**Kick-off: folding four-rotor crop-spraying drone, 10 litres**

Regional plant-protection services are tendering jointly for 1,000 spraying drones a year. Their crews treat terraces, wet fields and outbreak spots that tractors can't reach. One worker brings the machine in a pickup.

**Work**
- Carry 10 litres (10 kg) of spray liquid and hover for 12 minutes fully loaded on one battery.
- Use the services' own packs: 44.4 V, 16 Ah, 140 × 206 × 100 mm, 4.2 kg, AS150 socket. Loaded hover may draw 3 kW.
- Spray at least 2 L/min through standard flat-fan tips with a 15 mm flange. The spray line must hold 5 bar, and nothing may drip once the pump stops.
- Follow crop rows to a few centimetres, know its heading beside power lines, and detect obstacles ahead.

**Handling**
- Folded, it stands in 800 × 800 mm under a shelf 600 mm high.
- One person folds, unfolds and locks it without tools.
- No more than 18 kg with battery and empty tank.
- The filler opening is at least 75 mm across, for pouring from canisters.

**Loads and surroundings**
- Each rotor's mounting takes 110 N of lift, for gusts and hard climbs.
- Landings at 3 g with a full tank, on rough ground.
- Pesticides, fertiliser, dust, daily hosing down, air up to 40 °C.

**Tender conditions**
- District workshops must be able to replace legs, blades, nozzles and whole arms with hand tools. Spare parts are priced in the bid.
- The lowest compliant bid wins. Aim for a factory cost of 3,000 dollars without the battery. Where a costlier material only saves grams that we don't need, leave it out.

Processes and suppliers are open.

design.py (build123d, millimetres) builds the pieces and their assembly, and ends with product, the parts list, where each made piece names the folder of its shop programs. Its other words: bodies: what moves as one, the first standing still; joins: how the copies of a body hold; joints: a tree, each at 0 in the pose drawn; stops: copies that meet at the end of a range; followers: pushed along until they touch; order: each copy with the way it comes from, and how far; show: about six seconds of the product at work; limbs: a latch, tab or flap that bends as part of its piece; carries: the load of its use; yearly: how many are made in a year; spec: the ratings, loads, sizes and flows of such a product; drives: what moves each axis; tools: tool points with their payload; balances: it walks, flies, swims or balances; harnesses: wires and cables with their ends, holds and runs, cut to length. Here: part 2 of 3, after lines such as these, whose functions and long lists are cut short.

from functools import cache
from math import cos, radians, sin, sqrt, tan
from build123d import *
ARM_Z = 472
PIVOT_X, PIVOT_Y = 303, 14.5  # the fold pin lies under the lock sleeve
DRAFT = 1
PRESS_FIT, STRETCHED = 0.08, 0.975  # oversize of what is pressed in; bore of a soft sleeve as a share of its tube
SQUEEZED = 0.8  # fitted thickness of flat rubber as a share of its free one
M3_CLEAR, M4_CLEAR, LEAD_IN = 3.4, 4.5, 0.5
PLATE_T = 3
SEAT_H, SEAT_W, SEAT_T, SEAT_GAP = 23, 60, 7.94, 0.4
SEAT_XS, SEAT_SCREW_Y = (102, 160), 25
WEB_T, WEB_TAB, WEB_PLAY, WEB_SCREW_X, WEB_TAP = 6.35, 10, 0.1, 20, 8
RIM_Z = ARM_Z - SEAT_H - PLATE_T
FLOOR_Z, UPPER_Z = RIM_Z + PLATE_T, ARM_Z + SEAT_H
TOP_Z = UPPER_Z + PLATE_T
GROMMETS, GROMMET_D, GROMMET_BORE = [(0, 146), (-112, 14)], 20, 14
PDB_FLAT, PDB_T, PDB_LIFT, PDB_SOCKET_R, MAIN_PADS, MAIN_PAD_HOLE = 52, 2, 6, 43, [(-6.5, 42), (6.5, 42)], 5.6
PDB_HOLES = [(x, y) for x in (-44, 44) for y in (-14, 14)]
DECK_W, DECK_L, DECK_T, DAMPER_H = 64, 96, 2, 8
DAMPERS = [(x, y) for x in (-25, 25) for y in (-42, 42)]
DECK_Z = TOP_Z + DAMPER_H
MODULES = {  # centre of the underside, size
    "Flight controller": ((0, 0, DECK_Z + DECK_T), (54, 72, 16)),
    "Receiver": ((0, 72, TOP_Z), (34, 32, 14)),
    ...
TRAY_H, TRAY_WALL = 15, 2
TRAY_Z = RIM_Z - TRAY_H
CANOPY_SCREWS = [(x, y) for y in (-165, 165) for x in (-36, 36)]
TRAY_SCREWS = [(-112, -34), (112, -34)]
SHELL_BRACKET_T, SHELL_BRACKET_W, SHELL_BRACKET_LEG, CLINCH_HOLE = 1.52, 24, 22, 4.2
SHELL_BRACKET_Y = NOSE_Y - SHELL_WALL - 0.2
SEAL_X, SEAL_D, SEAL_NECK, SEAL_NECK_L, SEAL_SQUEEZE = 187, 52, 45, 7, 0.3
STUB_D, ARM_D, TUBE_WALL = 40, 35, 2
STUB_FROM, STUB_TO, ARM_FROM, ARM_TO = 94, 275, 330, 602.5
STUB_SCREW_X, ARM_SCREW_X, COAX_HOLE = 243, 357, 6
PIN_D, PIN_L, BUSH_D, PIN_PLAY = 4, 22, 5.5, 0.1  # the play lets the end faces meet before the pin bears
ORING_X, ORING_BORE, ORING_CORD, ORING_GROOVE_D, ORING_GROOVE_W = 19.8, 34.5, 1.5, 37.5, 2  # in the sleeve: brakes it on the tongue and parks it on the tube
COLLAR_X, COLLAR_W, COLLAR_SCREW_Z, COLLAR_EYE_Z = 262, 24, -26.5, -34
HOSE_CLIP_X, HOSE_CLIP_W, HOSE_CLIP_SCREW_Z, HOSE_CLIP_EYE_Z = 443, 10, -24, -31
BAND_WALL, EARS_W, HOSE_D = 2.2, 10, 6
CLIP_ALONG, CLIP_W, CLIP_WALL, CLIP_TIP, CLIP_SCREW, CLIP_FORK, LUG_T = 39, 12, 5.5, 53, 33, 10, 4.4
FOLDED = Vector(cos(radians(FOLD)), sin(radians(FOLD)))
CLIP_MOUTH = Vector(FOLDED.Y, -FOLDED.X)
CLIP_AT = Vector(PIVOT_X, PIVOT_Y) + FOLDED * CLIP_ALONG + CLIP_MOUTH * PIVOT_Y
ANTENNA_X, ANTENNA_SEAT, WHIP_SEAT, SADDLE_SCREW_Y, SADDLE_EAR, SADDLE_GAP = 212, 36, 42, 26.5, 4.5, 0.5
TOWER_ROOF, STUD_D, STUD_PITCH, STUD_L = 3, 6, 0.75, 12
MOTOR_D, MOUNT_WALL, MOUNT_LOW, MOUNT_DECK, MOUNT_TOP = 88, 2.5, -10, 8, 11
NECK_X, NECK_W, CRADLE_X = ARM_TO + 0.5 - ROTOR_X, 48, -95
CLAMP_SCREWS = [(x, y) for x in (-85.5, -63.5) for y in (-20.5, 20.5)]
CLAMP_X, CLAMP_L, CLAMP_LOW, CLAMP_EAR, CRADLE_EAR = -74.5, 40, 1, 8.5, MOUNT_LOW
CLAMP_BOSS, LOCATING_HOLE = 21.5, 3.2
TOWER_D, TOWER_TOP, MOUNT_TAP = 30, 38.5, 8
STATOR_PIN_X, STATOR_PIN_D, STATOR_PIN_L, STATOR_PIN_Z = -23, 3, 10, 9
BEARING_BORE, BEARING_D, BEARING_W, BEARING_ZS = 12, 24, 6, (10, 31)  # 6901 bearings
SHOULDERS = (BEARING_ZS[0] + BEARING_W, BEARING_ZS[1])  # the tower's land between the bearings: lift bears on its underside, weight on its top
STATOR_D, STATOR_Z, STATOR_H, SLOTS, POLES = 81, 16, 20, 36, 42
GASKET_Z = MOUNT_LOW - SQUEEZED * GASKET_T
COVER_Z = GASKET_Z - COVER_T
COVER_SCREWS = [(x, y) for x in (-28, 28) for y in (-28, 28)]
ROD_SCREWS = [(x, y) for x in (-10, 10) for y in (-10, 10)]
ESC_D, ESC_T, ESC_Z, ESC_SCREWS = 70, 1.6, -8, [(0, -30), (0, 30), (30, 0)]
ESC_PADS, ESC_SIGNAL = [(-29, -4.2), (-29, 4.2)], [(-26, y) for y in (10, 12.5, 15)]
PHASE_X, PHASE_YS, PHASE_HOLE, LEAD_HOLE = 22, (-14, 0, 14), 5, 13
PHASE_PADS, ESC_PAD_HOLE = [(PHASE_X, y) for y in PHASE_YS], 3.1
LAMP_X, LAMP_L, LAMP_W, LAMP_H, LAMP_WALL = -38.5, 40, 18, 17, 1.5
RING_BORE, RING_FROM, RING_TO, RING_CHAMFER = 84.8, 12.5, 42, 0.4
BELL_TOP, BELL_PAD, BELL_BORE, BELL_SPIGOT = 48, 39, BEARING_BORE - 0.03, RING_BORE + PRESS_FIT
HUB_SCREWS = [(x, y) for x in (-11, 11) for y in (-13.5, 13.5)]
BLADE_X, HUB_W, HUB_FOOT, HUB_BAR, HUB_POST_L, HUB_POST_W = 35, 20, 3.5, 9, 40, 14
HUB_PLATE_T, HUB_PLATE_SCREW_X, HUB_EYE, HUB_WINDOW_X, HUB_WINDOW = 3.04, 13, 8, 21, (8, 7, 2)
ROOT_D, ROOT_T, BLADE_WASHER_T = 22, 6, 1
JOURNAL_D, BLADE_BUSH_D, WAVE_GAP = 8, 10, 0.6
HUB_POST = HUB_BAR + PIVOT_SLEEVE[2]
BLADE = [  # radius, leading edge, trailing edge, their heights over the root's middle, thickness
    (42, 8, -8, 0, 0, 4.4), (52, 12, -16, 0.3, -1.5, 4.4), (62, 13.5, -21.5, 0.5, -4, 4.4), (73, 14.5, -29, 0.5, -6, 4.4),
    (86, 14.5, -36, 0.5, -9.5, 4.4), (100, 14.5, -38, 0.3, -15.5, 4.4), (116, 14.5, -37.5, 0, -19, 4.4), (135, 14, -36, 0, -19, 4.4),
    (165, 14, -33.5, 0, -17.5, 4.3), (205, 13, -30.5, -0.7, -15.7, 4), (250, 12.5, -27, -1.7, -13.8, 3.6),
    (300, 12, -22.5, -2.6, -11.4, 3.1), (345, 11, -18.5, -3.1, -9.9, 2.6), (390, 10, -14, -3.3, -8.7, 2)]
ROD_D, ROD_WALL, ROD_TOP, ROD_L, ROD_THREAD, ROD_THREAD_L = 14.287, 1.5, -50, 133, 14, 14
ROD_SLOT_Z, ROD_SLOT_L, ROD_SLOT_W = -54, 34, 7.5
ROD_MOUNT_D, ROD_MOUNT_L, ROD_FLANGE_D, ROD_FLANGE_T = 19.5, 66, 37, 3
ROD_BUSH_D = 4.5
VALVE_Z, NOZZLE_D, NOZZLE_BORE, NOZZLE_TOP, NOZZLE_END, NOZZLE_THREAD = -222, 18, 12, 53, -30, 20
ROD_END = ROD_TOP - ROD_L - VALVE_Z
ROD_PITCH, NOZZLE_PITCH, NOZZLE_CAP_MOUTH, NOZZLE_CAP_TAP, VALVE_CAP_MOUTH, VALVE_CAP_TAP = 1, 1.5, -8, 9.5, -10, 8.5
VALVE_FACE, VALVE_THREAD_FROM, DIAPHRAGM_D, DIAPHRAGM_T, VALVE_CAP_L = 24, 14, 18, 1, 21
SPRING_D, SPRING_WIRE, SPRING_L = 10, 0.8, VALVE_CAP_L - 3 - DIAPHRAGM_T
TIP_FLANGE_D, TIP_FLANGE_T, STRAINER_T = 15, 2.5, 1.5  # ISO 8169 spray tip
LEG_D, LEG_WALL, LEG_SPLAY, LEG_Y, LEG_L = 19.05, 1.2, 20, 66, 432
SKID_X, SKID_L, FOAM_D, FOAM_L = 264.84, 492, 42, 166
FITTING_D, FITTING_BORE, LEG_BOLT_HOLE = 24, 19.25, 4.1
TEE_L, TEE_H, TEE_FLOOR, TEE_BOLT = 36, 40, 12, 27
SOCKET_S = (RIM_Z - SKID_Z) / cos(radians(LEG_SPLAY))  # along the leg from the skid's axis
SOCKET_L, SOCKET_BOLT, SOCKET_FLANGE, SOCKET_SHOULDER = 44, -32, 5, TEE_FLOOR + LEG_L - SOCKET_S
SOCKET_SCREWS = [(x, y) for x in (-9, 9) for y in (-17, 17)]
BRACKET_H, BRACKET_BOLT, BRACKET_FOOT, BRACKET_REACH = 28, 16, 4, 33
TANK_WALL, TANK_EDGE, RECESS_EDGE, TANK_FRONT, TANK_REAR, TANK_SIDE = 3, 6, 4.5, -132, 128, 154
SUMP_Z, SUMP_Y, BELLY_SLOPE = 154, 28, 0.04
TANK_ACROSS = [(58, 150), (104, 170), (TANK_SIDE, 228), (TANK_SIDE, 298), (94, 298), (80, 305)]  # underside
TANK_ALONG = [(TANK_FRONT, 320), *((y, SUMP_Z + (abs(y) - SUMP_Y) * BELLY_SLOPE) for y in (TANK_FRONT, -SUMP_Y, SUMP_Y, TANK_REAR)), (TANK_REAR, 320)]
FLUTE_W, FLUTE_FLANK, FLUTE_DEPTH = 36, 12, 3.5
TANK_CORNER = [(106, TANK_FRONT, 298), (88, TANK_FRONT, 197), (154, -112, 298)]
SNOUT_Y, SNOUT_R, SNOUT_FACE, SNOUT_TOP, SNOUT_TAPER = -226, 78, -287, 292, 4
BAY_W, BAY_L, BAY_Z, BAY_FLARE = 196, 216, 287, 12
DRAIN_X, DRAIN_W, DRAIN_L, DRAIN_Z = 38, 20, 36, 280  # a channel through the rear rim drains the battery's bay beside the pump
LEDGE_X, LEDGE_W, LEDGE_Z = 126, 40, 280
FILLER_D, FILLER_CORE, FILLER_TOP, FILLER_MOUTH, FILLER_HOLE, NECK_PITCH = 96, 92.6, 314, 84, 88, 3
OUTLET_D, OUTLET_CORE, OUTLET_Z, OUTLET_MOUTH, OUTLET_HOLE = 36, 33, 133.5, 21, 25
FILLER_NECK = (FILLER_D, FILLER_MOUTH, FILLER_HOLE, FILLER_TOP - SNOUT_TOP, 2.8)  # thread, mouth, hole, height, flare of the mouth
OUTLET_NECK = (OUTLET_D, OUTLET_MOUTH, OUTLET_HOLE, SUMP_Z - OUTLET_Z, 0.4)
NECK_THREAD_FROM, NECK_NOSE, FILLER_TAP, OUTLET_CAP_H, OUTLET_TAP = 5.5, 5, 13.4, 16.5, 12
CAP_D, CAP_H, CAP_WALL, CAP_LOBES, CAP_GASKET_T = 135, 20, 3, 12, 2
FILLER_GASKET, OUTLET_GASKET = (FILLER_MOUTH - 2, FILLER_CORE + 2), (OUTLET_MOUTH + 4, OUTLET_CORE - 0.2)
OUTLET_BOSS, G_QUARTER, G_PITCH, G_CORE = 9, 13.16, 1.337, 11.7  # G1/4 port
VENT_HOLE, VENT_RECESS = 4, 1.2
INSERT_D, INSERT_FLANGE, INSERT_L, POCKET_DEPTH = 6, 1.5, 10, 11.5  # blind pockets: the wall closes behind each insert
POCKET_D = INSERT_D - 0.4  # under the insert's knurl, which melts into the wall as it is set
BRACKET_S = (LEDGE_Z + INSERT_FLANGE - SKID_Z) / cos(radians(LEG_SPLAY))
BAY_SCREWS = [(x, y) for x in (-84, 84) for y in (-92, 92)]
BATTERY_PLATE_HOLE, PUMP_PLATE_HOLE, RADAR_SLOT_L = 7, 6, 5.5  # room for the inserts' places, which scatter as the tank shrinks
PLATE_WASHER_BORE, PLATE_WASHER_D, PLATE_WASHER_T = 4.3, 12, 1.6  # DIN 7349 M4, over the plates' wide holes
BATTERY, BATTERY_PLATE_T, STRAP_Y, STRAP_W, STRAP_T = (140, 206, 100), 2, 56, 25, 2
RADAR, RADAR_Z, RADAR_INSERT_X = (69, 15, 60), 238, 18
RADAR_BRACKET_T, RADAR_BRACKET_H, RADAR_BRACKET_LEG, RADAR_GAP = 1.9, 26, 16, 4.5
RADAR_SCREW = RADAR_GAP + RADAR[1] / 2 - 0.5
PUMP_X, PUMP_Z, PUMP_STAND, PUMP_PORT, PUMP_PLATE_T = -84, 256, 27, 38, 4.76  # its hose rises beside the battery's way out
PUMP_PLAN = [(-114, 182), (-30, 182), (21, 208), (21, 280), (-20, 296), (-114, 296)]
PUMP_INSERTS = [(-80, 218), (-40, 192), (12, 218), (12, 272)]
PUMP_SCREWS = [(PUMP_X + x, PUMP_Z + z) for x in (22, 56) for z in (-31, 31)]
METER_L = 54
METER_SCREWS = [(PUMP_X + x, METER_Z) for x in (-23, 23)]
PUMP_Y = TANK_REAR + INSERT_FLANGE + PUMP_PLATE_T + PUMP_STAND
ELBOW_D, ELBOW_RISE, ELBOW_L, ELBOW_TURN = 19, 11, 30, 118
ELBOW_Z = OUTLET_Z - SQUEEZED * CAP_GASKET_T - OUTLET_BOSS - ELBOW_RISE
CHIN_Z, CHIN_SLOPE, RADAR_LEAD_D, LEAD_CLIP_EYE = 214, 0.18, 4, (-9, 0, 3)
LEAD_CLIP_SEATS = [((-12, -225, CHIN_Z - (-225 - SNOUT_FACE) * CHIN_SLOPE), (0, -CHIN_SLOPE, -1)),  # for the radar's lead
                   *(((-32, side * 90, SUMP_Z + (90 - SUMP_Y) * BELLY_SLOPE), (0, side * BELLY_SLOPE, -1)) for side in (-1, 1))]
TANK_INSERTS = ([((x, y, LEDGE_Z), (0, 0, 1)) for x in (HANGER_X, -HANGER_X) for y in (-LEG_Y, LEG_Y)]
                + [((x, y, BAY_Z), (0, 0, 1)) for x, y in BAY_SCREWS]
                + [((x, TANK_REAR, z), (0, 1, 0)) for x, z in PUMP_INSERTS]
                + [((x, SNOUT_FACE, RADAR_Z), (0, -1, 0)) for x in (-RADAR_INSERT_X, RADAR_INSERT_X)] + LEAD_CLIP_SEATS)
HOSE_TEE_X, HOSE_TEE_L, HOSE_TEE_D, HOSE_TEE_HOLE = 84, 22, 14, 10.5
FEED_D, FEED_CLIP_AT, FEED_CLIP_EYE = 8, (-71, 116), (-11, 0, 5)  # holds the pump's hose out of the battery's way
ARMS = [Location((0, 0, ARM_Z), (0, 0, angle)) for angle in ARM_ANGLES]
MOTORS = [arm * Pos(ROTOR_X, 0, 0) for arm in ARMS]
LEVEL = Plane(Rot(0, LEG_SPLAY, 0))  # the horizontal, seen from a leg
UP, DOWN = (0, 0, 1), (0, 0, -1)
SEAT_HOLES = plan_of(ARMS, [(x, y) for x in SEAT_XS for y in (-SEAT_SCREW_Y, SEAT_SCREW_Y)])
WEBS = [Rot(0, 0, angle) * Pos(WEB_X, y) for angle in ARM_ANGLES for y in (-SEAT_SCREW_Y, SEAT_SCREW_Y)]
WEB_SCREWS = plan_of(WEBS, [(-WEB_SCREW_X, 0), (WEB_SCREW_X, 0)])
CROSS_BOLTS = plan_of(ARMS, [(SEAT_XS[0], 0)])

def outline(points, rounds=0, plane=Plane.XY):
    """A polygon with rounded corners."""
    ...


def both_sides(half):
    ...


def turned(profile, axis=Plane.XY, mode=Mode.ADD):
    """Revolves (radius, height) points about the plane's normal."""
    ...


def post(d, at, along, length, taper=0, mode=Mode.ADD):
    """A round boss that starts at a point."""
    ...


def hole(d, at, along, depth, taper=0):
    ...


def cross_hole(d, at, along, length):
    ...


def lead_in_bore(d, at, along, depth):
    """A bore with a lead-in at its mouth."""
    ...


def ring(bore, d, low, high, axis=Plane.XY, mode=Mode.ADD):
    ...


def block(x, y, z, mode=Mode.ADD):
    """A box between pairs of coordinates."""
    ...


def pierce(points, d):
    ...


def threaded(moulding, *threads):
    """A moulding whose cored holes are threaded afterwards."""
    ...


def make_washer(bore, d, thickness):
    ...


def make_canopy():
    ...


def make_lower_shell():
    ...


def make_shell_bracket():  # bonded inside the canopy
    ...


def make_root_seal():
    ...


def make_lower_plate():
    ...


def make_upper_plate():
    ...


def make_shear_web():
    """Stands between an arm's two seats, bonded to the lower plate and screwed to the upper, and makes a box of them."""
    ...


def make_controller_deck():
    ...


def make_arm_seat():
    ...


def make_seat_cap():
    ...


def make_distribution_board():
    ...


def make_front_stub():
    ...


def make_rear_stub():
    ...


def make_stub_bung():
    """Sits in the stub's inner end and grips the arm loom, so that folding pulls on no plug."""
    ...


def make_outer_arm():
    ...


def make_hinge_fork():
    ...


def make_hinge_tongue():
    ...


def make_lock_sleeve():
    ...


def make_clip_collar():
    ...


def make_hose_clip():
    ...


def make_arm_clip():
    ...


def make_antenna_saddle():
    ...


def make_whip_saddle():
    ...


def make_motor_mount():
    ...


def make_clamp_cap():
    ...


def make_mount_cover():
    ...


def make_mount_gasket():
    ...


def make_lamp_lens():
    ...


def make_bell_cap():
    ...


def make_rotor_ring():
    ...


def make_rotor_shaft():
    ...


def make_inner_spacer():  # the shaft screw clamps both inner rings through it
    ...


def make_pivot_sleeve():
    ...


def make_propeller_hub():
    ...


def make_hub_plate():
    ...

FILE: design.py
def aerofoil_point(row, s, side):
    """On the upper side (1), the camber line (0) or the underside (-1), at a share s of the chord."""
    radius, lead, trail, lead_z, trail_z, thick = row
    camber = 0.035 * (lead - trail) * min((radius - BLADE[0][0]) / 50, 1)
    half = thick * 1.2 * sqrt(s) * (1 - s) + 0.45 * s
    return lead + (trail - lead) * s, lead_z + (trail_z - lead_z) * s + 4 * camber * s * (1 - s) + side * half


def aerofoil(row):
    points = [aerofoil_point(row, (k / 6) ** 2, 1 if k < 0 else -1) for k in range(-6, 7)]
    with BuildSketch(Plane.YZ.offset(row[0] - BLADE_X)) as section:
        with BuildLine():
            add(Edge.make_spline([Vector(p) for p in points], parameters=list(range(len(points)))))
            Line(points[-1], points[0])
        make_face()
    return section.sketch


@cache
def make_blade_ccw():
    with BuildPart() as part:
        loft([aerofoil(row) for row in BLADE])
        with BuildSketch():
            Circle(ROOT_D / 2)
            add(outline([(2, -10.5), (34, -4), (34, 4), (2, 10.5)], [0, 3, 3, 0]))
        extrude(amount=ROOT_T / 2, both=True)
        cross_hole(BLADE_BUSH_D - PRESS_FIT, (0, 0, 0), UP, ROOT_T)
    return part.part


def make_blade_cw():
    with BuildPart() as part:
        mirror(make_blade_ccw(), Plane.XZ)
    return part.part


# ================================================================ drop rods and nozzles
def make_rod_mount():
    r, socket = ROD_MOUNT_D / 2, COVER_Z - ROD_TOP
    with BuildPart() as part:
        turned([(4.5, 0), (ROD_FLANGE_D / 2, 0), (ROD_FLANGE_D / 2, ROD_FLANGE_T), (r + 0.6, ROD_FLANGE_T), (r, ROD_MOUNT_L - 3), (r - 1.5, ROD_MOUNT_L),
                (ROD_D / 2 + 0.05, ROD_MOUNT_L), (ROD_D / 2 + 0.05, socket), (5, socket)])
        for x, y in ROD_SCREWS:
            hole(ROD_BUSH_D, (x, y, 0), UP, ROD_FLANGE_T)
    return part.part


def make_drop_rod():
    r, bore, thread = ROD_D / 2, ROD_D / 2 - ROD_WALL, ROD_THREAD / 2
    with BuildPart() as part:
        turned([(bore, 0), (r, 0), (r, ROD_THREAD_L + 2 - ROD_L), (thread, ROD_THREAD_L + 2 - ROD_L), (thread, 0.6 - ROD_L), (thread - 0.6, -ROD_L), (bore, -ROD_L)])
        with BuildSketch(Plane.YZ):
            with Locations((0, ROD_SLOT_Z)):
                SlotOverall(ROD_SLOT_L, ROD_SLOT_W, rotation=90)
        extrude(amount=-ROD_D, mode=Mode.SUBTRACT)
    return part.part


VALVE_AXIS = Plane((0, 0, 0), x_dir=(0, 1, 0), z_dir=(-1, 0, 0))


@cache
def nozzle_passages():
    """Inlet, outlet and valve chamber of the nozzle body."""
    r, core = NOZZLE_BORE / 2, (ROD_THREAD - ROD_PITCH) / 2
    with BuildPart() as inlet:
        turned([(0, 4.5), (r - 1.3, 4.5), (r - 0.75, 5.5), (r - 0.5, ROD_END - 14), (r, ROD_END - 14), (r, ROD_END - 2.5),
                (core, ROD_END - 2), (core + 0.15, NOZZLE_TOP), (0, NOZZLE_TOP)])
    with BuildPart() as outlet:
        post(NOZZLE_BORE, (0, 0, NOZZLE_END), UP, 2.5 - NOZZLE_END, 0.6)
    with BuildPart() as valve:
        turned([(4.6, 8), (7.1, 8), (7.3, VALVE_FACE), (4.2, VALVE_FACE)], VALVE_AXIS)
        post(4.4, (-VALVE_FACE, 0, 0), (1, 0, 0), VALVE_FACE - 4, 0.6)
        post(2.3, (-9, 0, 5.85), (1, 0, 0), 5)
        add([inlet.part, outlet.part], mode=Mode.SUBTRACT)
    return inlet.part, outlet.part, valve.part


@cache
def nozzle_moulding():
    r, thread = NOZZLE_D / 2, NOZZLE_THREAD / 2
    with BuildPart() as part:
        turned([(0, NOZZLE_END), (thread - 0.8, NOZZLE_END), (thread, NOZZLE_END + 0.8), (thread, NOZZLE_END + 10), (r, NOZZLE_END + 11),
                (r, ROD_END - 5), (r + 1, ROD_END - 4), (r + 1, NOZZLE_TOP), (0, NOZZLE_TOP)])
        turned([(0, 0), (r - 0.3, 0), (r - 0.3, VALVE_THREAD_FROM - 1.5), (thread, VALVE_THREAD_FROM), (thread, VALVE_FACE - 2.5),
                (r, VALVE_FACE - 1.5), (r, VALVE_FACE), (0, VALVE_FACE)], VALVE_AXIS)
        add(nozzle_passages(), mode=Mode.SUBTRACT)
    return part.part


def make_nozzle_body():
    return threaded(nozzle_moulding(), (ROD_THREAD, NOZZLE_TOP, DOWN, ROD_THREAD_L))


def nozzle_cap_moulding():
    core, mouth, seat = (NOZZLE_THREAD - NOZZLE_PITCH) / 2, NOZZLE_CAP_MOUTH, STRAINER_T + TIP_FLANGE_T
    with BuildPart() as part:
        turned([(core + 1.2, mouth), (13, mouth), (12.7, 4), (10, seat + 3), (9.4, 15), (6.3, 15), (6.1, seat), (core, seat), (core + 0.12, mouth + 1)])
        for k in range(8):  # finger ribs
            post(2.4, Vector(12.8, 0, mouth).rotate(Axis.Z, 45 * k), UP, 11, 2)
    return part.part


def make_nozzle_cap():
    return threaded(nozzle_cap_moulding(), (NOZZLE_THREAD, NOZZLE_CAP_MOUTH, UP, NOZZLE_CAP_TAP))


def valve_cap_moulding():
    core, mouth, seat = (NOZZLE_THREAD - NOZZLE_PITCH) / 2, VALVE_CAP_MOUTH, 0.85 * DIAPHRAGM_T
    with BuildPart() as part:
        turned([(core + 1.2, mouth), (13, mouth), (12.7, 3.4), (8.8, 3.8), (8.5, VALVE_CAP_L), (1, VALVE_CAP_L), (1, VALVE_CAP_L - 2),
                (SPRING_D / 2 + 0.1, VALVE_CAP_L - 2), (SPRING_D / 2 + 0.3, seat + 1.2), (6.6, seat), (core, seat), (core + 0.12, mouth + 1)])
        for k in range(8):  # finger ribs
            post(2.4, Vector(12.8, 0, mouth).rotate(Axis.Z, 45 * k), UP, 12.5, 2)
    return part.part


def make_valve_cap():
    return threaded(valve_cap_moulding(), (NOZZLE_THREAD, VALVE_CAP_MOUTH, UP, VALVE_CAP_TAP))


def make_diaphragm():
    with BuildPart() as part:
        post(DIAPHRAGM_D, (0, 0, 0), UP, DIAPHRAGM_T)
    return part.part


def make_valve_spring():
    return make_washer(SPRING_D - 2 * SPRING_WIRE, SPRING_D, SPRING_L)


# ================================================================ landing gear
@cache
def socket_casting():
    with BuildPart() as part:
        with BuildSketch(Plane.XY.offset(-12)):
            RectangleRounded(30, 44, 4)
        mirror(extrude(amount=26, taper=DRAFT, mode=Mode.PRIVATE), Plane.XY)
        split(bisect_by=LEVEL.offset(-SOCKET_FLANGE))
        post(FITTING_D - 0.4, (0, 0, -SOCKET_L), UP, SOCKET_L + 10, -DRAFT)
        split(bisect_by=LEVEL, keep=Keep.BOTTOM)
        turned([(0, -SOCKET_L), (9.3, -SOCKET_L), (8.7, SOCKET_SHOULDER), (7.8, SOCKET_SHOULDER), (7.3, 10), (0, 10)], mode=Mode.SUBTRACT)
    return part.part


def make_leg_socket():
    with BuildPart() as part:
        add(socket_casting())
        lead_in_bore(FITTING_BORE, (0, 0, -SOCKET_L), UP, SOCKET_L + SOCKET_SHOULDER)
        cross_hole(LEG_BOLT_HOLE, (0, 0, SOCKET_BOLT), (0, 1, 0), 30)
        for x, y in SOCKET_SCREWS:
            hole(3, LEVEL.from_local_coords((x, y, 0)), -LEVEL.z_dir, SOCKET_FLANGE)
    return part.part


LEG_HOLES = [(TEE_BOLT - TEE_FLOOR, (1, 0, 0)), (BRACKET_S + BRACKET_BOLT - TEE_FLOOR, (0, 1, 0)), (SOCKET_S + SOCKET_BOLT - TEE_FLOOR, (0, 1, 0))]


def make_leg():
    with BuildPart() as part:
        ring(LEG_D - 2 * LEG_WALL, LEG_D, 0, LEG_L)
        for z, along in LEG_HOLES:
            cross_hole(LEG_BOLT_HOLE, (0, 0, z), along, 30)
    return part.part


def make_skid():
    with BuildPart() as part:
        ring(LEG_D - 2 * LEG_WALL, LEG_D, -SKID_L / 2, SKID_L / 2, Plane.ZX)
        for y in (-LEG_Y, LEG_Y):
            cross_hole(LEG_BOLT_HOLE, (0, y, 0), (1, 0, 0), 30)
    return part.part


def make_skid_sleeve():
    return make_washer(LEG_D * STRETCHED, FOAM_D, FOAM_L)


@cache
def tee_bores():
    bore = FITTING_BORE / 2
    with BuildPart() as run:
        turned([(0, -TEE_L / 2), (bore + 0.17, -TEE_L / 2), (bore, 0), (bore + 0.17, TEE_L / 2), (0, TEE_L / 2)], Plane.ZX)
    with BuildPart() as branch:
        post(FITTING_BORE, (0, 0, TEE_FLOOR), UP, TEE_H - TEE_FLOOR, -0.55)
        post(FITTING_BORE - 3, (0, 0, TEE_FLOOR), DOWN, TEE_FLOOR, DRAFT)
        add(run.part, mode=Mode.SUBTRACT)
    return run.part, branch.part


def make_skid_tee():
    r = FITTING_D / 2
    with BuildPart() as part:
        turned([(0, -TEE_L / 2), (r - 0.8, -TEE_L / 2), (r, 1 - TEE_L / 2), (r, TEE_L / 2 - 1), (r - 0.8, TEE_L / 2), (0, TEE_L / 2)], Plane.ZX)
        turned([(0, 0), (r - 0.5, 0), (r - 0.5, TEE_H - 1), (r - 1.2, TEE_H), (0, TEE_H)])
        add(tee_bores(), mode=Mode.SUBTRACT)
        for z in (0, TEE_BOLT):
            cross_hole(4.2, (0, 0, z), (1, 0, 0), 30)
    return part.part


@cache
def bracket_moulding():
    reach = BRACKET_REACH + 7
    with BuildPart() as part:
        extrude(outline([(0, -11.5), (0, 11.5), (-reach, 9), (-reach, -9)], [0, 0, 6, 6], Plane.XY.offset(-6)), 40, taper=DRAFT)
        side = [(-reach - 10, 0), (10, 0), (10, 22), (-18, 22), (-reach + 2, BRACKET_FOOT + 1), (-reach - 10, BRACKET_FOOT + 1)]
        extrude(outline(side, plane=Plane(LEVEL.location * Plane.XZ.location)), 15, both=True, mode=Mode.INTERSECT)
        with BuildPart(mode=Mode.SUBTRACT):  # the trough between the two gussets
            extrude(outline(both_sides([(6.2, -6), (7, 40)]), plane=Plane.YZ), -reach - 5)
            split(bisect_by=LEVEL.offset(BRACKET_FOOT))
        post(FITTING_D + 0.5, (0, 0, -8), UP, BRACKET_H + 8, 0.6)
        split(bisect_by=LEVEL)
        hole(FITTING_BORE, (0, 0, BRACKET_H + 6), DOWN, BRACKET_H + 14, -0.55)
        hole(M4_CLEAR + 1, LEVEL.from_local_coords((-BRACKET_REACH, 0, BRACKET_FOOT / 2)) - Vector(0, 0, 5), UP, 10)
    return part.part


def make_tank_bracket():
    with BuildPart() as part:
        add(bracket_moulding())
        cross_hole(LEG_BOLT_HOLE, (0, 0, BRACKET_BOLT), (0, 1, 0), 30)
    return part.part


# ================================================================ tank
@cache
def tank_body(wall=0):
    """The outside of the tank or, with a wall, the room in it."""
    def inset(sketch, amount):
        return offset(sketch, -amount, kind=Kind.INTERSECTION, mode=Mode.PRIVATE) if wall else sketch

    def recess(width, length, floor, flare):
        spread = 2 * wall * tan(radians(45 - flare / 2))
        with BuildPart() as cut:
            with BuildSketch(Plane.XY.offset(floor - wall)):
                Rectangle(width + spread, length + spread)
            with BuildSketch(Plane.XY.offset(floor - wall + 30)):
                Rectangle(*(size + spread + 60 * tan(radians(flare)) for size in (width, length)))
            loft(ruled=True)
            fillet(cut.edges() - cut.edges().group_by(Axis.Z)[-1], 2 + wall)
        return cut.part

    with BuildPart() as snout:
        with BuildSketch():
            flank = Vector(0, SNOUT_Y) + Vector(SNOUT_R - wall, 0).rotate(Axis.Z, SNOUT_TAPER)
            root = flank + Vector(0, 101).rotate(Axis.Z, SNOUT_TAPER)
            with BuildLine():
                ThreePointArc((-flank.X, flank.Y), (0, SNOUT_Y - SNOUT_R + wall), flank)
                Polyline(flank, root, (-root.X, root.Y), (-flank.X, flank.Y))
            make_face()
        extrude(amount=SNOUT_TOP - wall)
        fillet(snout.edges().group_by(Axis.Z)[-1].sort_by(Axis.Y)[:-1], 14 - wall)
        split(bisect_by=Plane((0, SNOUT_FACE, CHIN_Z), z_dir=(0, CHIN_SLOPE, 1)).offset(wall))
        split(bisect_by=Plane((0, SNOUT_FACE + wall, 0), z_dir=(0, 1, 0)))
        face, chin = snout.faces().sort_by(Axis.Y)[0], snout.faces().sort_by(Axis.Z)[0]
        fillet(set(face.edges() + chin.edges().sort_by(Axis.Y)[:-1]), TANK_EDGE - wall)
    with BuildPart() as body:
        extrude(inset(outline(both_sides(TANK_ACROSS), plane=Plane.XZ), wall), 200, both=True)
        extrude(inset(outline(TANK_ALONG, plane=Plane.YZ), wall), 200, both=True, mode=Mode.INTERSECT)
        for sx, sy in ((1, 1), (1, -1), (-1, 1), (-1, -1)):
            a, b, c = (Vector(sx * x, sy * y, z) for x, y, z in TANK_CORNER)
            split(bisect_by=Plane(a, z_dir=(c - a).cross(b - a) * sx * sy).offset(wall))
        flute = both_sides([(FLUTE_W / 2, -FLUTE_DEPTH), (FLUTE_W / 2 + 2 * FLUTE_FLANK, FLUTE_DEPTH)])
        with BuildSketch():  # a shallow flute in each flank, between the legs
            with PolarLocations(TANK_SIDE, 2):
                add(inset(outline(flute), -wall), rotation=-90)
        extrude(amount=320, mode=Mode.SUBTRACT)
        fillet(body.edges(), TANK_EDGE - wall)
        add(recess(BAY_W, BAY_L, BAY_Z, BAY_FLARE), mode=Mode.SUBTRACT)
        fillet(body.edges(Select.NEW), RECESS_EDGE - wall)
        drain = recess(DRAIN_W, 2 * DRAIN_L, DRAIN_Z, BAY_FLARE)
        with Locations((DRAIN_X, TANK_REAR)):
            add(drain, mode=Mode.SUBTRACT)
        fillet(body.edges(Select.NEW), RECESS_EDGE - wall)
        ledge = recess(50, LEDGE_W, LEDGE_Z, LEG_SPLAY)
        with GridLocations(2 * LEDGE_X + 50, 2 * LEG_Y, 2, 2):
            add(ledge, mode=Mode.SUBTRACT)
        fillet(body.edges(Select.NEW), RECESS_EDGE - wall)
        add(snout.part)
        if wall:
            fillet(body.edges(Select.NEW), wall)
        with BuildPart(mode=Mode.PRIVATE) as pocket:
            post(POCKET_D + 2 * wall, (0, 0, 0), DOWN, POCKET_DEPTH + wall)
            if wall:
                fillet(pocket.edges().sort_by(Axis.Z)[0], wall)
        with Locations([Plane(at, z_dir=out) for at, out in TANK_INSERTS]):
            add(pocket.part, mode=Mode.SUBTRACT)
    return body.part


def make_tank():
    with BuildPart() as part:
        add(tank_body())
        add(tank_body(TANK_WALL), mode=Mode.SUBTRACT)
        hole(FILLER_HOLE, (0, SNOUT_Y, SNOUT_TOP), DOWN, 2 * TANK_WALL)
        hole(OUTLET_HOLE, (0, 0, SUMP_Z), UP, 2 * TANK_WALL)
    return part.part


def neck_outside(d, hole_d, height):
    """From the sealing rim down to the pilot that sits in the tank's wall."""
    r, pilot = d / 2, hole_d / 2 - 0.1
    return [(r - 2, height), (r - 2, height - NECK_NOSE + 1), (r, height - NECK_NOSE), (r, 2), (r + 5, 2), (r + 5, 0), (pilot, 0), (pilot, -2)]


def tank_neck(d, mouth, hole_d, height, flare):
    """A threaded neck that is spin-welded to the tank."""
    outside = neck_outside(d, hole_d, height)
    with BuildPart() as part:
        turned(outside + [(mouth / 2, outside[-1][1]), (mouth / 2, height - flare), (mouth / 2 + flare, height)])
    return part.part


def make_filler_neck():
    return tank_neck(*FILLER_NECK)


def make_outlet_neck():
    return tank_neck(*OUTLET_NECK)


def filler_cap_moulding():
    r, neck, low = CAP_D / 2, FILLER_D / 2, CAP_WALL - CAP_H
    with BuildPart() as part:
        with BuildSketch() as grip:
            with BuildLine():
                Spline([Vector(r - 1.6 * (k % 2), 0).rotate(Axis.Z, 180 * k / CAP_LOBES) for k in range(2 * CAP_LOBES)], periodic=True)
            make_face()
        loft([Pos(0, 0, low) * grip.face(), Pos(0, 0, CAP_WALL) * grip.face().scale(0.99)])
        turned([(r - 7, CAP_WALL), (r + 1, CAP_WALL), (r + 1, CAP_WALL - 5)], mode=Mode.SUBTRACT)
        turned([(neck + 2.2, low), (r - 4, low), (r - 4.8, -2), (r - 8, 0), (neck + 2.4, 0)], mode=Mode.SUBTRACT)
        turned([(0, low), (neck + 0.4, low), (FILLER_CORE / 2 + 0.15, low + 1.5), (FILLER_CORE / 2, 0), (0, 0)], mode=Mode.SUBTRACT)
        turned([(30, CAP_WALL), (31, CAP_WALL - 0.8), (37, CAP_WALL - 0.8), (38, CAP_WALL)], mode=Mode.SUBTRACT)
        post(11, (r + 3, 0, low), UP, 3)  # eye for a tether
        hole(5, (r + 4, 0, low), UP, 3)
        hole(VENT_HOLE, (0, 0, 0), UP, CAP_WALL)
        hole(7.5, (0, 0, CAP_WALL), DOWN, VENT_RECESS, 5)
    return part.part


def make_filler_cap():
    return threaded(filler_cap_moulding(), (FILLER_D, CAP_WALL - CAP_H, UP, FILLER_TAP))


def make_filler_gasket():
    return make_washer(*FILLER_GASKET, CAP_GASKET_T)

def outlet_cap_moulding():
    core, port, top = OUTLET_CORE / 2, G_CORE / 2, OUTLET_CAP_H
    with BuildPart() as part:
        turned([(core + 2, top), (core + 4.4, top), (core + 4, -2), (core + 3, -3), (port + 3.7, -3), (port + 3.5, -OUTLET_BOSS), (port, -OUTLET_BOSS),
                (port + 0.1, 0), (core, 0), (core + 0.2, top - 1.5)])
        for k in range(12):  # finger ribs
            post(2.6, Vector(core + 4.1, 0, top).rotate(Axis.Z, 30 * k), DOWN, top + 1, 2)
    return part.part


def make_outlet_cap():
    return threaded(outlet_cap_moulding(), (OUTLET_D, OUTLET_CAP_H, DOWN, OUTLET_TAP), (G_QUARTER, 0, DOWN, OUTLET_BOSS))


def make_outlet_gasket():
    return make_washer(*OUTLET_GASKET, CAP_GASKET_T)


def make_battery_plate():
    with BuildPart() as part:
        with BuildSketch():
            RectangleRounded(BAY_W - 10, BAY_L - 10, 10)
            pierce(BAY_SCREWS, BATTERY_PLATE_HOLE)
            with GridLocations(BATTERY[0] + 6, 2 * STRAP_Y, 2, 2):
                SlotOverall(STRAP_W + 8, 6, rotation=90, mode=Mode.SUBTRACT)
            for side in (-1, 1):  # cooling slots
                with Locations([(side * 32, 20 * k) for k in range(-4, 5)]):
                    SlotOverall(48, 6, rotation=side * 25, mode=Mode.SUBTRACT)
        extrude(amount=BATTERY_PLATE_T)
    return part.part


def make_pump_plate():
    with BuildPart() as part:
        with BuildSketch():
            add(outline(PUMP_PLAN, 6))
            pierce(PUMP_INSERTS, PUMP_PLATE_HOLE)
            pierce(PUMP_SCREWS, 4)
            pierce(METER_SCREWS, 3)
            with Locations((PUMP_X + 31, PUMP_Z)):
                RectangleRounded(100, 44, 8, mode=Mode.SUBTRACT)
        extrude(amount=PUMP_PLATE_T)
    return part.part


def make_radar_bracket():
    t, half, leg = RADAR_BRACKET_T, RADAR[0] / 2, RADAR_BRACKET_LEG
    with BuildPart() as part:
        corners = both_sides([(half + t, 0), (half + t, leg), (half, leg), (half, t)])
        extrude(outline(corners, [2 * t, 0, 0, t, t, 0, 0, 2 * t], Plane.XZ), RADAR_BRACKET_H / 2, both=True)
        cross_hole(M3_CLEAR, (0, 0, RADAR_SCREW), (1, 0, 0), 80)
        with BuildSketch():
            with GridLocations(2 * RADAR_INSERT_X, 0, 2, 1):
                SlotOverall(RADAR_SLOT_L, M4_CLEAR)
        extrude(amount=t, mode=Mode.SUBTRACT)
    return part.part


def make_speed_controller():
    with BuildPart() as part:
        with BuildSketch():
            Circle(ESC_D / 2)
            pierce(ESC_SCREWS, 3.2)
            pierce(ESC_PADS + PHASE_PADS, ESC_PAD_HOLE)
        extrude(amount=ESC_T)
    return part.part


# ================================================================ bought parts
def make_screw(standard, d, length):
    """ISO 4762 cap screw, ISO 7380 button head or ISO 7049 tapping screw."""
    head_d, head_h, key = {("cap", 3): (5.5, 3, 2.5), ("cap", 4): (7, 4, 3), ("button", 3): (5.7, 1.65, 2), ("button", 4): (7.6, 2.2, 2.5),
                           ("button", 5): (9.5, 2.75, 3), ("tapping", 2.9): (5.5, 2.4, 2)}[standard, d]
    r = head_d / 2
    head = [(r, 0.9 * head_h), (0.9 * r, head_h)] if standard == "cap" else [(r, 0.15 * head_h), (0.85 * r, 0.55 * head_h), (0.5 * r, head_h)]
    with BuildPart() as part:
        turned([(0, -length), (0.38 * d, -length), (d / 2, 0.12 * d - length), (d / 2, 0), (r, 0), *head, (0, head_h)])
        with BuildSketch(Plane.XY.offset(head_h)):
            RegularPolygon(key / 2, 6, major_radius=False)
        extrude(amount=-0.55 * head_h, mode=Mode.SUBTRACT)
    return part.part


def make_lock_nut(d):
    flats, hexagon, height = {3: (5.5, 2.4, 4), 4: (7, 3.2, 5)}[d]  # ISO 10511
    with BuildPart() as part:
        with BuildSketch():
            RegularPolygon(flats / 2, 6, major_radius=False)
        extrude(amount=hexagon)
        post(0.94 * flats, (0, 0, hexagon), UP, height - hexagon, 15)
        hole(d, (0, 0, 0), UP, height)
    return part.part


def make_clinch_nut():
    with BuildPart() as part:
        turned([(1.5, -0.9), (2.1, -0.9), (2.1, 0), (3.15, 0), (3.15, 1.5), (1.5, 1.5)])
    return part.part


def make_set_screw(d, length):
    with BuildPart() as part:  # ISO 4026
        turned([(0, -length), (0.38 * d, -length), (d / 2, 0.12 * d - length), (d / 2, 0), (0, 0)])
        with BuildSketch():
            RegularPolygon(d / 4, 6, major_radius=False)
        extrude(amount=-0.65 * d, mode=Mode.SUBTRACT)
    return part.part


def make_plate_washer():
    return make_washer(PLATE_WASHER_BORE, PLATE_WASHER_D, PLATE_WASHER_T)


def make_rod_bush():
    with BuildPart() as part:
        ring(3.2, ROD_BUSH_D, 0, ROD_FLANGE_T)
        ring(3.2, 7, SQUEEZED * ROD_FLANGE_T, ROD_FLANGE_T)
    return part.part


def make_tank_insert():
    """A knurled, flanged insert, set hot into its blind pocket in place of being moulded in."""
    with BuildPart() as part:
        ring(4, POCKET_D + PRESS_FIT, -INSERT_L, 0)  # the knurl's crests, which lie in the tank's wall, are left out
        ring(4, 10, 0, INSERT_FLANGE)
    return part.part


def make_p_clip(d, eye, screw_hole):
    x, _, z = eye
    with BuildPart() as part:
        block((x, 5), (-5, 5), (0, 2))
        post(2 * z, (x, -5, z), (0, 1, 0), 10)
        cross_hole(d, eye, (0, 1, 0), 10)
        hole(screw_hole, (0, 0, 0), UP, 2)
    return part.part


def make_dowel(d, length):
    with BuildPart() as part:
        post(d, (0, 0, 0), UP, length)
        chamfer(part.edges().filter_by(GeomType.CIRCLE), d / 10)
    return part.part


def make_o_ring():
    with BuildPart() as part:
        Torus((ORING_BORE + ORING_CORD) / 2, ORING_CORD / 2)
    return part.part


def make_grommet():
    r, bore = GROMMET_D / 2, GROMMET_BORE / 2
    with BuildPart() as part:
        turned([(bore + 1, -2), (r + 0.4, -2), (r + 1, 0), (r, 0), (r, PLATE_T), (r + 2, PLATE_T), (r + 2, PLATE_T + 2), (bore + 1, PLATE_T + 2), (bore, PLATE_T), (bore, 0)])
    return part.part


def make_lead_grommet():
    r = LEAD_HOLE / 2 + SEAL_SQUEEZE
    with BuildPart() as part:
        turned([(4.1, -1.7), (r + 2, -1.7), (r + 2, -0.2), (r, -0.2), (r, 4.5), (r - 0.6, 5.5), (4.1, 5.5)])
    return part.part


def make_damper():
    with BuildPart() as part:
        turned([(0, -8), (1.5, -8), (1.5, 0), (5, 0), (4.2, DAMPER_H / 2), (5, DAMPER_H), (1.5, DAMPER_H), (1.5, 3), (0, 3)])
    return part.part


def make_stator():
    with BuildPart() as part:
        with BuildSketch():
            Circle(STATOR_D / 2)
            Circle(STATOR_D / 2 - 1.2, mode=Mode.SUBTRACT)
            with PolarLocations(STATOR_D / 2, SLOTS, 180 / SLOTS):
                Rectangle(4, 1.8, mode=Mode.SUBTRACT)
            with PolarLocations(34, SLOTS):
                Rectangle(11.6, 2.4)
            Circle(29.5)
            pierce([(0, 0)], TOWER_D)
            pierce([(STATOR_PIN_X, 0)], STATOR_PIN_D + 0.1)
        extrude(amount=STATOR_H)
        ring(TOWER_D + 5, 52, 3, STATOR_H, mode=Mode.SUBTRACT)
        with BuildSketch(Plane.XY.offset(-2.5)):  # the windings
            with PolarLocations(34.5, SLOTS):
                Rectangle(8, 4.8)
        extrude(amount=STATOR_H + 5)
    return part.part


def make_magnet_set():
    with BuildPart() as part:
        ring(STATOR_D + 0.8, RING_BORE - 0.06, -1.5, STATOR_H)
        with BuildSketch():
            with PolarLocations(STATOR_D / 2, POLES):
                Rectangle(6, 1.1)
        extrude(amount=STATOR_H, mode=Mode.SUBTRACT)
    return part.part


def make_case(size, corner=3):
    with BuildPart() as part:
        with BuildSketch():
            RectangleRounded(size[0], size[1], corner)
        extrude(amount=size[2])
        chamfer(part.edges().group_by(Axis.Z)[-1], 0.8)
    return part.part


def make_strap():
    half, high, low = BATTERY[0] / 2, BATTERY[2], -BATTERY_PLATE_T
    with BuildPart() as part:
        extrude(outline(both_sides([(half + STRAP_T, low - STRAP_T), (half + STRAP_T, high + STRAP_T)]), STRAP_T, Plane.XZ), STRAP_W / 2, both=True)
        block((-half, half), (-STRAP_W, STRAP_W), (low, high), Mode.SUBTRACT)
    return part.part


def make_antenna():
    with BuildPart() as part:
        turned([(0, -STUD_L), (STUD_D / 2, -STUD_L), (STUD_D / 2, 0), (15, 0), (15, 4), (14.2, 5), (14, 13), (12.4, 15), (12, 53), (11.4, 55), (10, 56), (0, 56)])
    return part.part


def make_whip():
    with BuildPart() as part:
        turned([(0, -STUD_L), (STUD_D / 2, -STUD_L), (STUD_D / 2, 0), (4.6, 0), (4.6, 12), (3.8, 15), (4.3, 20), (3.2, 95), (2, 97), (0, 97)])
    return part.part


def make_radar():
    width, depth, height = RADAR
    with BuildPart() as part:
        with BuildSketch():
            Rectangle(width, height)
            chamfer(vertices(), 6)
        extrude(amount=depth)
        chamfer(part.edges().group_by(Axis.Z)[-1], 1.5)
        post(11, (0, -height / 2, depth / 2), (0, -1, 0), 13, 5)
        for side in (-1, 1):
            hole(3, (side * width / 2, 0, depth / 2 - 0.5), (-side, 0, 0), 6)
    return part.part


def make_pump():
    """Diaphragm head with its two push-in ports, eccentric housing and feet."""
    with BuildPart() as part:
        with BuildSketch(Plane.YZ.offset(-16)):
            RectangleRounded(50, 50, 9)
        extrude(amount=32)
        post(46, (16, 0, 0), (1, 0, 0), 46)
        post(20, (0, 0, -PUMP_PORT), UP, 2 * PUMP_PORT)
        block((16, 62), (-PUMP_STAND, 3 - PUMP_STAND), (-37, 37))
        block((20, 58), (-PUMP_STAND, 0), (-12, 12))
        for x, z in PUMP_SCREWS:
            hole(M4_CLEAR, (x - PUMP_X, -PUMP_STAND, z - PUMP_Z), (0, 1, 0), 3)
        hole(12, (0, 0, -PUMP_PORT), UP, 14)
        cross_hole(8, (0, 0, 0), UP, 2 * PUMP_PORT)
        hole(6, (62, 0, 0), (-1, 0, 0), 20)
    return part.part


def make_pump_rotor():
    with BuildPart() as part:
        turned([(0, 43), (2.98, 43), (2.98, 62.5), (23, 62.5), (23, 80), (21, 82), (0, 82)], Plane.YZ)
    return part.part


def make_flow_meter():
    with BuildPart() as part:
        post(34, (0, -PUMP_STAND, 0), (0, 1, 0), PUMP_STAND + 12)
        block((-28, 28), (-PUMP_STAND, 3 - PUMP_STAND), (-6, 6))
        post(19, (0, 0, -METER_L / 2), UP, METER_L)
        post(12, (0, 0, METER_L / 2), UP, 14)
        cross_hole(7.6, (0, 0, 0), UP, 2 * METER_L)
        for x, _ in METER_SCREWS:
            hole(M3_CLEAR, (x - PUMP_X, -PUMP_STAND, 0), (0, 1, 0), 3)
    return part.part


def make_outlet_elbow():
    r, rise = ELBOW_D / 2, ELBOW_RISE
    with BuildPart() as part:
        turned([(0, -r), (r - 0.5, -r), (r + 0.5, 1 - r), (r + 0.5, rise), (G_QUARTER / 2, rise), (G_QUARTER / 2, rise + 8), (0, rise + 8)])
        post(ELBOW_D - 0.4, (0, 0, 0), (1, 0, 0), ELBOW_L)
        hole(9.5, (0, 0, -5), UP, 40)
        hole(7.6, (0, 0, 0), (1, 0, 0), ELBOW_L)
    return part.part


def make_hose_tee(run_bore):
    r = HOSE_TEE_D / 2
    with BuildPart() as part:
        post(HOSE_TEE_D - 1, (-HOSE_TEE_L, 0, 0), (1, 0, 0), 2 * HOSE_TEE_L)
        post(HOSE_TEE_D - 1.4, (0, 0, 0), (0, 1, 0), HOSE_TEE_L)
        for x in (-HOSE_TEE_HOLE, HOSE_TEE_HOLE):
            post(9.5, (x, HOSE_TEE_HOLE, -r), UP, HOSE_TEE_D)
            hole(3.2, (x, HOSE_TEE_HOLE, -r), UP, HOSE_TEE_D)
        cross_hole(run_bore, (0, 0, 0), (1, 0, 0), 2 * HOSE_TEE_L)
        hole(4.8, (0, 0, 0), (0, 1, 0), HOSE_TEE_L)
    return part.part


def make_strainer(flange_d, flange_t, d, length):
    with BuildPart() as part:
        turned([(d / 2 - 1, 0), (flange_d / 2, 0), (flange_d / 2, flange_t), (d / 2, flange_t), (d / 2, length), (0, length), (0, length - 1), (d / 2 - 1, length - 1)])
        with BuildSketch(Plane.XY.offset(flange_t + 1)):  # windows of the mesh
            with PolarLocations(d / 2, 4):
                Rectangle(4, d / 3)
        extrude(amount=length - flange_t - 3, mode=Mode.SUBTRACT)
    return part.part


def make_spray_tip():
    with BuildPart() as part:
        turned([(3, 0), (TIP_FLANGE_D / 2, 0), (TIP_FLANGE_D / 2, TIP_FLANGE_T), (5.9, TIP_FLANGE_T), (5.9, 15), (4, 18), (0.5, 18), (0.5, 15), (3, 12)])
        extrude(outline([(0, 16), (1.2, 18), (-1.2, 18)], plane=Plane.XZ), 6, both=True, mode=Mode.SUBTRACT)
    return part.part


def make_vent_valve():
    stem, barb = VENT_HOLE / 2 + 0.15, CAP_WALL - VENT_RECESS
    with BuildPart() as part:
        turned([(0.8, -1.2), (6, -1.2), (6, 0), (stem, 0), (stem, barb), (stem + 0.5, barb), (stem - 0.4, CAP_WALL), (0.8, CAP_WALL)])
    return part.part


# ================================================================ assembly
def facing(at, out=UP):
    return Plane(at, z_dir=out).location


def over(points, z, out=UP):
    return [facing((x, y, z), out) for x, y in points]


def copies(piece, frames, *places):
    """The piece at each of the places in each of the frames."""
    return [frame * place * piece for frame in frames for place in places or [Location()]]


def on_tube(x):
    return Plane.YZ.offset(x).location


FLIP = Rot(180, 0, 0)
HINGES = [arm * Pos(PIVOT_X, 0, 0) for arm in ARMS]
CLIPS = [arm * Plane(CLIP_AT, x_dir=CLIP_MOUTH, z_dir=-FOLDED).location for arm in ARMS]
AERIALS = [arm * Pos(ANTENNA_X, 0, 0) for arm in ARMS[:2]]
HUBS = [motor * Location((0, 0, BELL_TOP), (0, 0, 90)) for motor in MOTORS]
ROOTS = [Rot(0, 0, turn) * Pos(BLADE_X, 0, HUB_BAR + BLADE_WASHER_T + ROOT_T / 2) for turn in (0, 180)]
NOZZLES = [motor * Pos(0, 0, VALVE_Z) for motor in MOTORS]
VALVES = [nozzle * VALVE_AXIS.offset(VALVE_FACE).location for nozzle in NOZZLES]
SHELL_BRACKETS = [Location((x, SHELL_BRACKET_Y * y / abs(y), FLOOR_Z), (0, 0, -90 * y / abs(y))) for x, y in CANOPY_SCREWS]
FILLER = Pos(0, SNOUT_Y, FILLER_TOP + SQUEEZED * CAP_GASKET_T)
OUTLET = Pos(0, 0, OUTLET_Z - SQUEEZED * CAP_GASKET_T)
ELBOW = Location((0, 0, ELBOW_Z), (0, 0, ELBOW_TURN))
RADAR_FRAME = Location((0, SNOUT_FACE - INSERT_FLANGE, RADAR_Z), (90, 0, 0))
HANGERS, HANGER_Z = [at[:2] for at, _ in TANK_INSERTS[:4]], LEDGE_Z + INSERT_FLANGE + BRACKET_FOOT
LEAD_CLIPS = [Plane(at, x_dir=(1, 0, 0), z_dir=out).offset(INSERT_FLANGE).location for at, out in LEAD_CLIP_SEATS]
FEED_CLIP = Pos(*FEED_CLIP_AT, TRAY_Z) * FLIP
PUMP_FACE = PUMP_Y - PUMP_STAND
PDB_Z = FLOOR_Z + PDB_LIFT

if __name__ == "__main__":
    bands = [(COLLAR_X, COLLAR_SCREW_Z), (HOSE_CLIP_X, HOSE_CLIP_SCREW_Z)]
    leg_bolts = [(0, Vector(1, 0, 0), FITTING_D / 2), (TEE_BOLT, Vector(1, 0, 0), FITTING_D / 2 - 0.5),
                 (BRACKET_S + BRACKET_BOLT, Vector(0, 1, 0), FITTING_D / 2 + 0.04), (SOCKET_S + SOCKET_BOLT, Vector(0, 1, 0), FITTING_D / 2 + 0.06)]
    assembly = Compound(children=[
        Location((0, 0, RIM_Z)) * make_lower_plate(),  # Lower plate-1
        Location((0, 0, UPPER_Z)) * make_upper_plate(),  # Upper plate-1
        Location((0, 0, RIM_Z)) * make_canopy(),  # Canopy-1
        Location((0, 0, TRAY_Z)) * make_lower_shell(),  # Lower shell-1
        *copies(make_shell_bracket(), SHELL_BRACKETS),  # Shell bracket
        *copies(make_clinch_nut(), over(CANOPY_SCREWS, FLOOR_Z + SHELL_BRACKET_T)),  # Clinch nut
        *copies(make_screw("cap", 3, 10), over(CANOPY_SCREWS, RIM_Z - TRAY_WALL, DOWN)),  # Canopy screw
        *copies(make_screw("cap", 3, 10), over(TRAY_SCREWS, RIM_Z - TRAY_WALL, DOWN)),  # Shell screw
        *copies(make_lock_nut(3), over(TRAY_SCREWS, FLOOR_Z)),  # Shell nut
        *copies(make_arm_seat(), ARMS, *[on_tube(x - SEAT_T / 2) for x in SEAT_XS]),  # Arm seat
        *copies(make_seat_cap(), ARMS, *[FLIP * on_tube(x - SEAT_T / 2) for x in SEAT_XS]),  # Seat cap
        *copies(make_shear_web(), WEBS, Location((0, WEB_T / 2, ARM_Z), (90, 0, 0))),  # Shear web
        *copies(make_screw("cap", 3, 10), over(WEB_SCREWS, TOP_Z)),  # Web screw
        *copies(make_screw("button", 3, 10), over(SEAT_HOLES, RIM_Z, DOWN)),  # Seat screw
        *copies(make_screw("cap", 3, 35), over(SEAT_HOLES, TOP_Z)),  # Seat cap screw
        *copies(make_screw("cap", 4, 60), over(CROSS_BOLTS, TOP_Z)),  # Cross bolt
        *copies(make_lock_nut(4), over(CROSS_BOLTS, RIM_Z, DOWN)),  # Cross nut
        *copies(make_grommet(), over(GROMMETS, RIM_Z)),  # Grommet

        Location((0, 0, PDB_Z)) * make_distribution_board(),  # Distribution board-1
        *copies(make_washer(3.2, 6, PDB_LIFT), over(PDB_HOLES, FLOOR_Z)),  # Board spacer
        *copies(make_screw("button", 3, 16), over(PDB_HOLES, PDB_Z + PDB_T)),  # Board screw
        *copies(make_lock_nut(3), over(PDB_HOLES, RIM_Z, DOWN)),  # Board nut
        *copies(make_damper(), over(DAMPERS, TOP_Z)),  # Damper
        *copies(make_lock_nut(3), over(DAMPERS, UPPER_Z, DOWN)),  # Damper nut
        Location((0, 0, DECK_Z)) * make_controller_deck(),  # Controller deck-1
        *copies(make_screw("button", 3, 6), over(DAMPERS, DECK_Z + DECK_T)),  # Deck screw
        *[Location(at) * make_case(size) for at, size in [MODULES["Flight controller"]]],  # Flight controller
        *[Location(at) * make_case(size) for at, size in [MODULES["Receiver"]]],  # Receiver
        *[Location(at) * make_case(size) for at, size in [MODULES["RTK box"]]],  # RTK box
        *[Location(at) * make_case(size) for at, size in [MODULES["Bus hub"]]],  # Bus hub
        *[Location(at) * make_case(size) for at, size in [MODULES["Power module"]]],  # Power module

        *copies(make_rear_stub(), ARMS[:2], Pos(STUB_FROM, 0, 0)),  # Rear stub
        *copies(make_front_stub(), ARMS[2:], Pos(STUB_FROM, 0, 0)),  # Front stub
        *copies(make_stub_bung(), ARMS, on_tube(STUB_FROM)),  # Stub bung
        *copies(make_root_seal(), ARMS, on_tube(SEAL_X)),  # Root seal
        *copies(make_hinge_fork(), HINGES),  # Hinge fork
        *copies(make_hinge_tongue(), HINGES),  # Hinge tongue
        *copies(make_lock_sleeve(), HINGES),  # Lock sleeve
        *copies(make_o_ring(), HINGES, on_tube(ORING_X)),  # Sleeve O-ring
        *copies(make_dowel(PIN_D, PIN_L), HINGES, Pos(0, PIVOT_Y, -PIN_L / 2)),  # Hinge pin
        *copies(make_washer(PIN_D + PIN_PLAY, BUSH_D, 8), HINGES, Pos(0, PIVOT_Y, -4)),  # Hinge bush
        *copies(make_outer_arm(), ARMS, Pos(ARM_FROM, 0, 0)),  # Outer arm
        *copies(make_screw("button", 3, 5), ARMS, facing((STUB_SCREW_X, 0, -STUB_D / 2), DOWN)),  # Stub screw
        *copies(make_set_screw(3, 5), ARMS, *[side * Pos(ARM_SCREW_X, 0, ARM_D / 2 - 0.1) for side in (FLIP, Location())]),  # Arm screw
        *copies(make_clip_collar(), ARMS, on_tube(COLLAR_X)),  # Clip collar
        *copies(make_hose_clip(), ARMS, on_tube(HOSE_CLIP_X)),  # Hose clip
        *copies(make_screw("button", 3, 16), ARMS, *[facing((x, -EARS_W / 2, z), (0, -1, 0)) for x, z in bands]),  # Band screw
        *copies(make_lock_nut(3), ARMS, *[facing((x, EARS_W / 2, z), (0, 1, 0)) for x, z in bands]),  # Band nut
        *copies(make_arm_clip(), CLIPS),  # Arm clip
        *copies(make_screw("button", 3, 16), CLIPS, facing((-CLIP_SCREW, CLIP_FORK / 2, 0), (0, 1, 0))),  # Clip screw
        *copies(make_lock_nut(3), CLIPS, facing((-CLIP_SCREW, -CLIP_FORK / 2, 0), (0, -1, 0))),  # Clip nut
        *copies(make_antenna_saddle(), AERIALS),  # Antenna saddle
        *copies(make_whip_saddle(), AERIALS, FLIP),  # Whip saddle
        *copies(make_screw("cap", 3, 14), AERIALS, *over([(0, -SADDLE_SCREW_Y), (0, SADDLE_SCREW_Y)], SADDLE_EAR)),  # Saddle screw
        *copies(make_lock_nut(3), AERIALS, *over([(0, -SADDLE_SCREW_Y), (0, SADDLE_SCREW_Y)], -SADDLE_EAR, DOWN)),  # Saddle nut
        *copies(make_antenna(), AERIALS, Pos(0, 0, ANTENNA_SEAT)),  # RTK antenna
        *copies(make_whip(), AERIALS, FLIP * Pos(0, 0, WHIP_SEAT)),  # Whip antenna

        *copies(make_motor_mount(), MOTORS),  # Motor mount
        *copies(make_lead_grommet(), MOTORS, on_tube(NECK_X)),  # Lead grommet
        *copies(make_clamp_cap(), MOTORS, Pos(CLAMP_X, 0, 0)),  # Clamp cap
        *copies(make_screw("cap", 3, 16), MOTORS, *over(CLAMP_SCREWS, CRADLE_EAR, DOWN)),  # Clamp screw
        *copies(make_screw("button", 3, 6), MOTORS, Pos(CLAMP_X, 0, CLAMP_BOSS)),  # Locating screw
        *copies(make_washer(15.8, BEARING_D, BEARING_W), MOTORS, *[Pos(0, 0, z) for z in BEARING_ZS]),  # Bearing outer ring
        *copies(make_washer(BEARING_BORE, 15.8, BEARING_W), MOTORS, *[Pos(0, 0, z) for z in BEARING_ZS]),  # Bearing inner ring
        *copies(make_inner_spacer(), MOTORS, Pos(0, 0, SHOULDERS[0])),  # Inner spacer
        *copies(make_dowel(STATOR_PIN_D, STATOR_PIN_L), MOTORS, Pos(STATOR_PIN_X, 0, STATOR_PIN_Z)),  # Stator pin
        *copies(make_washer(3, PHASE_HOLE + 0.3, MOUNT_TOP - MOUNT_DECK), MOTORS, *over(PHASE_PADS, MOUNT_DECK)),  # Phase grommet
        *copies(make_stator(), MOTORS, Pos(0, 0, STATOR_Z)),  # Stator
        *copies(make_magnet_set(), HUBS, Pos(0, 0, STATOR_Z - BELL_TOP)),  # Magnet set
        *copies(make_rotor_ring(), HUBS, Pos(0, 0, RING_FROM - BELL_TOP)),  # Rotor ring
        *copies(make_bell_cap(), HUBS, Pos(0, 0, -BELL_TOP)),  # Bell cap
        *copies(make_rotor_shaft(), HUBS),  # Rotor shaft
        *copies(make_washer(5.3, 15, 1.2), MOTORS, facing((0, 0, BEARING_ZS[0]), DOWN)),  # Shaft washer
        *copies(make_screw("button", 5, 10), MOTORS, facing((0, 0, BEARING_ZS[0] - 1.2), DOWN)),  # Shaft screw
        *copies(make_speed_controller(), MOTORS, Pos(0, 0, ESC_Z)),  # Speed controller
        *copies(make_screw("button", 3, 8), MOTORS, *over(ESC_SCREWS, ESC_Z, DOWN)),  # Controller screw
        *copies(make_case((14, 44, ESC_Z - GASKET_Z)), MOTORS, Pos(11, 0, GASKET_Z)),  # Thermal pad
        *copies(make_mount_gasket(), MOTORS, Pos(0, 0, GASKET_Z)),  # Mount gasket
        *copies(make_mount_cover(), MOTORS, Pos(0, 0, COVER_Z)),  # Mount cover
        *copies(make_screw("button", 3, 10), MOTORS, *over(COVER_SCREWS, COVER_Z, DOWN)),  # Cover screw
        *copies(make_lamp_lens(), MOTORS, Pos(LAMP_X, 0, COVER_Z) * FLIP),  # Lamp lens

        *copies(make_propeller_hub(), HUBS),  # Propeller hub
        *copies(make_screw("cap", 3, 10), HUBS, *over(HUB_SCREWS, HUB_FOOT)),  # Hub screw
        *copies(make_hub_plate(), HUBS, Pos(0, 0, HUB_POST)),  # Hub plate
        *copies(make_screw("button", 3, 8), HUBS, *over([(-HUB_PLATE_SCREW_X, 0), (HUB_PLATE_SCREW_X, 0)], HUB_POST + HUB_PLATE_T)),  # Hub plate screw
        *copies(make_blade_ccw(), HUBS[0::2], *ROOTS),  # Blade CCW
        *copies(make_blade_cw(), HUBS[1::2], *ROOTS),  # Blade CW
        *copies(make_washer(JOURNAL_D, BLADE_BUSH_D, ROOT_T), HUBS, *[root * Pos(0, 0, -ROOT_T / 2) for root in ROOTS]),  # Blade bush
        *copies(make_pivot_sleeve(), HUBS, *over([(BLADE_X, 0), (-BLADE_X, 0)], HUB_BAR)),  # Pivot sleeve
        *copies(make_washer(8.4, HUB_W, WAVE_GAP), HUBS, *over([(BLADE_X, 0), (-BLADE_X, 0)], HUB_POST - WAVE_GAP)),  # Wave washer
        *copies(make_washer(JOURNAL_D + 0.2, HUB_W, BLADE_WASHER_T), HUBS, *[root * side * Pos(0, 0, ROOT_T / 2) for root in ROOTS for side in (FLIP, Location())]),  # Blade washer
        *copies(make_screw("button", 5, 20), HUBS, *over([(BLADE_X, 0), (-BLADE_X, 0)], HUB_POST + HUB_PLATE_T)),  # Blade bolt
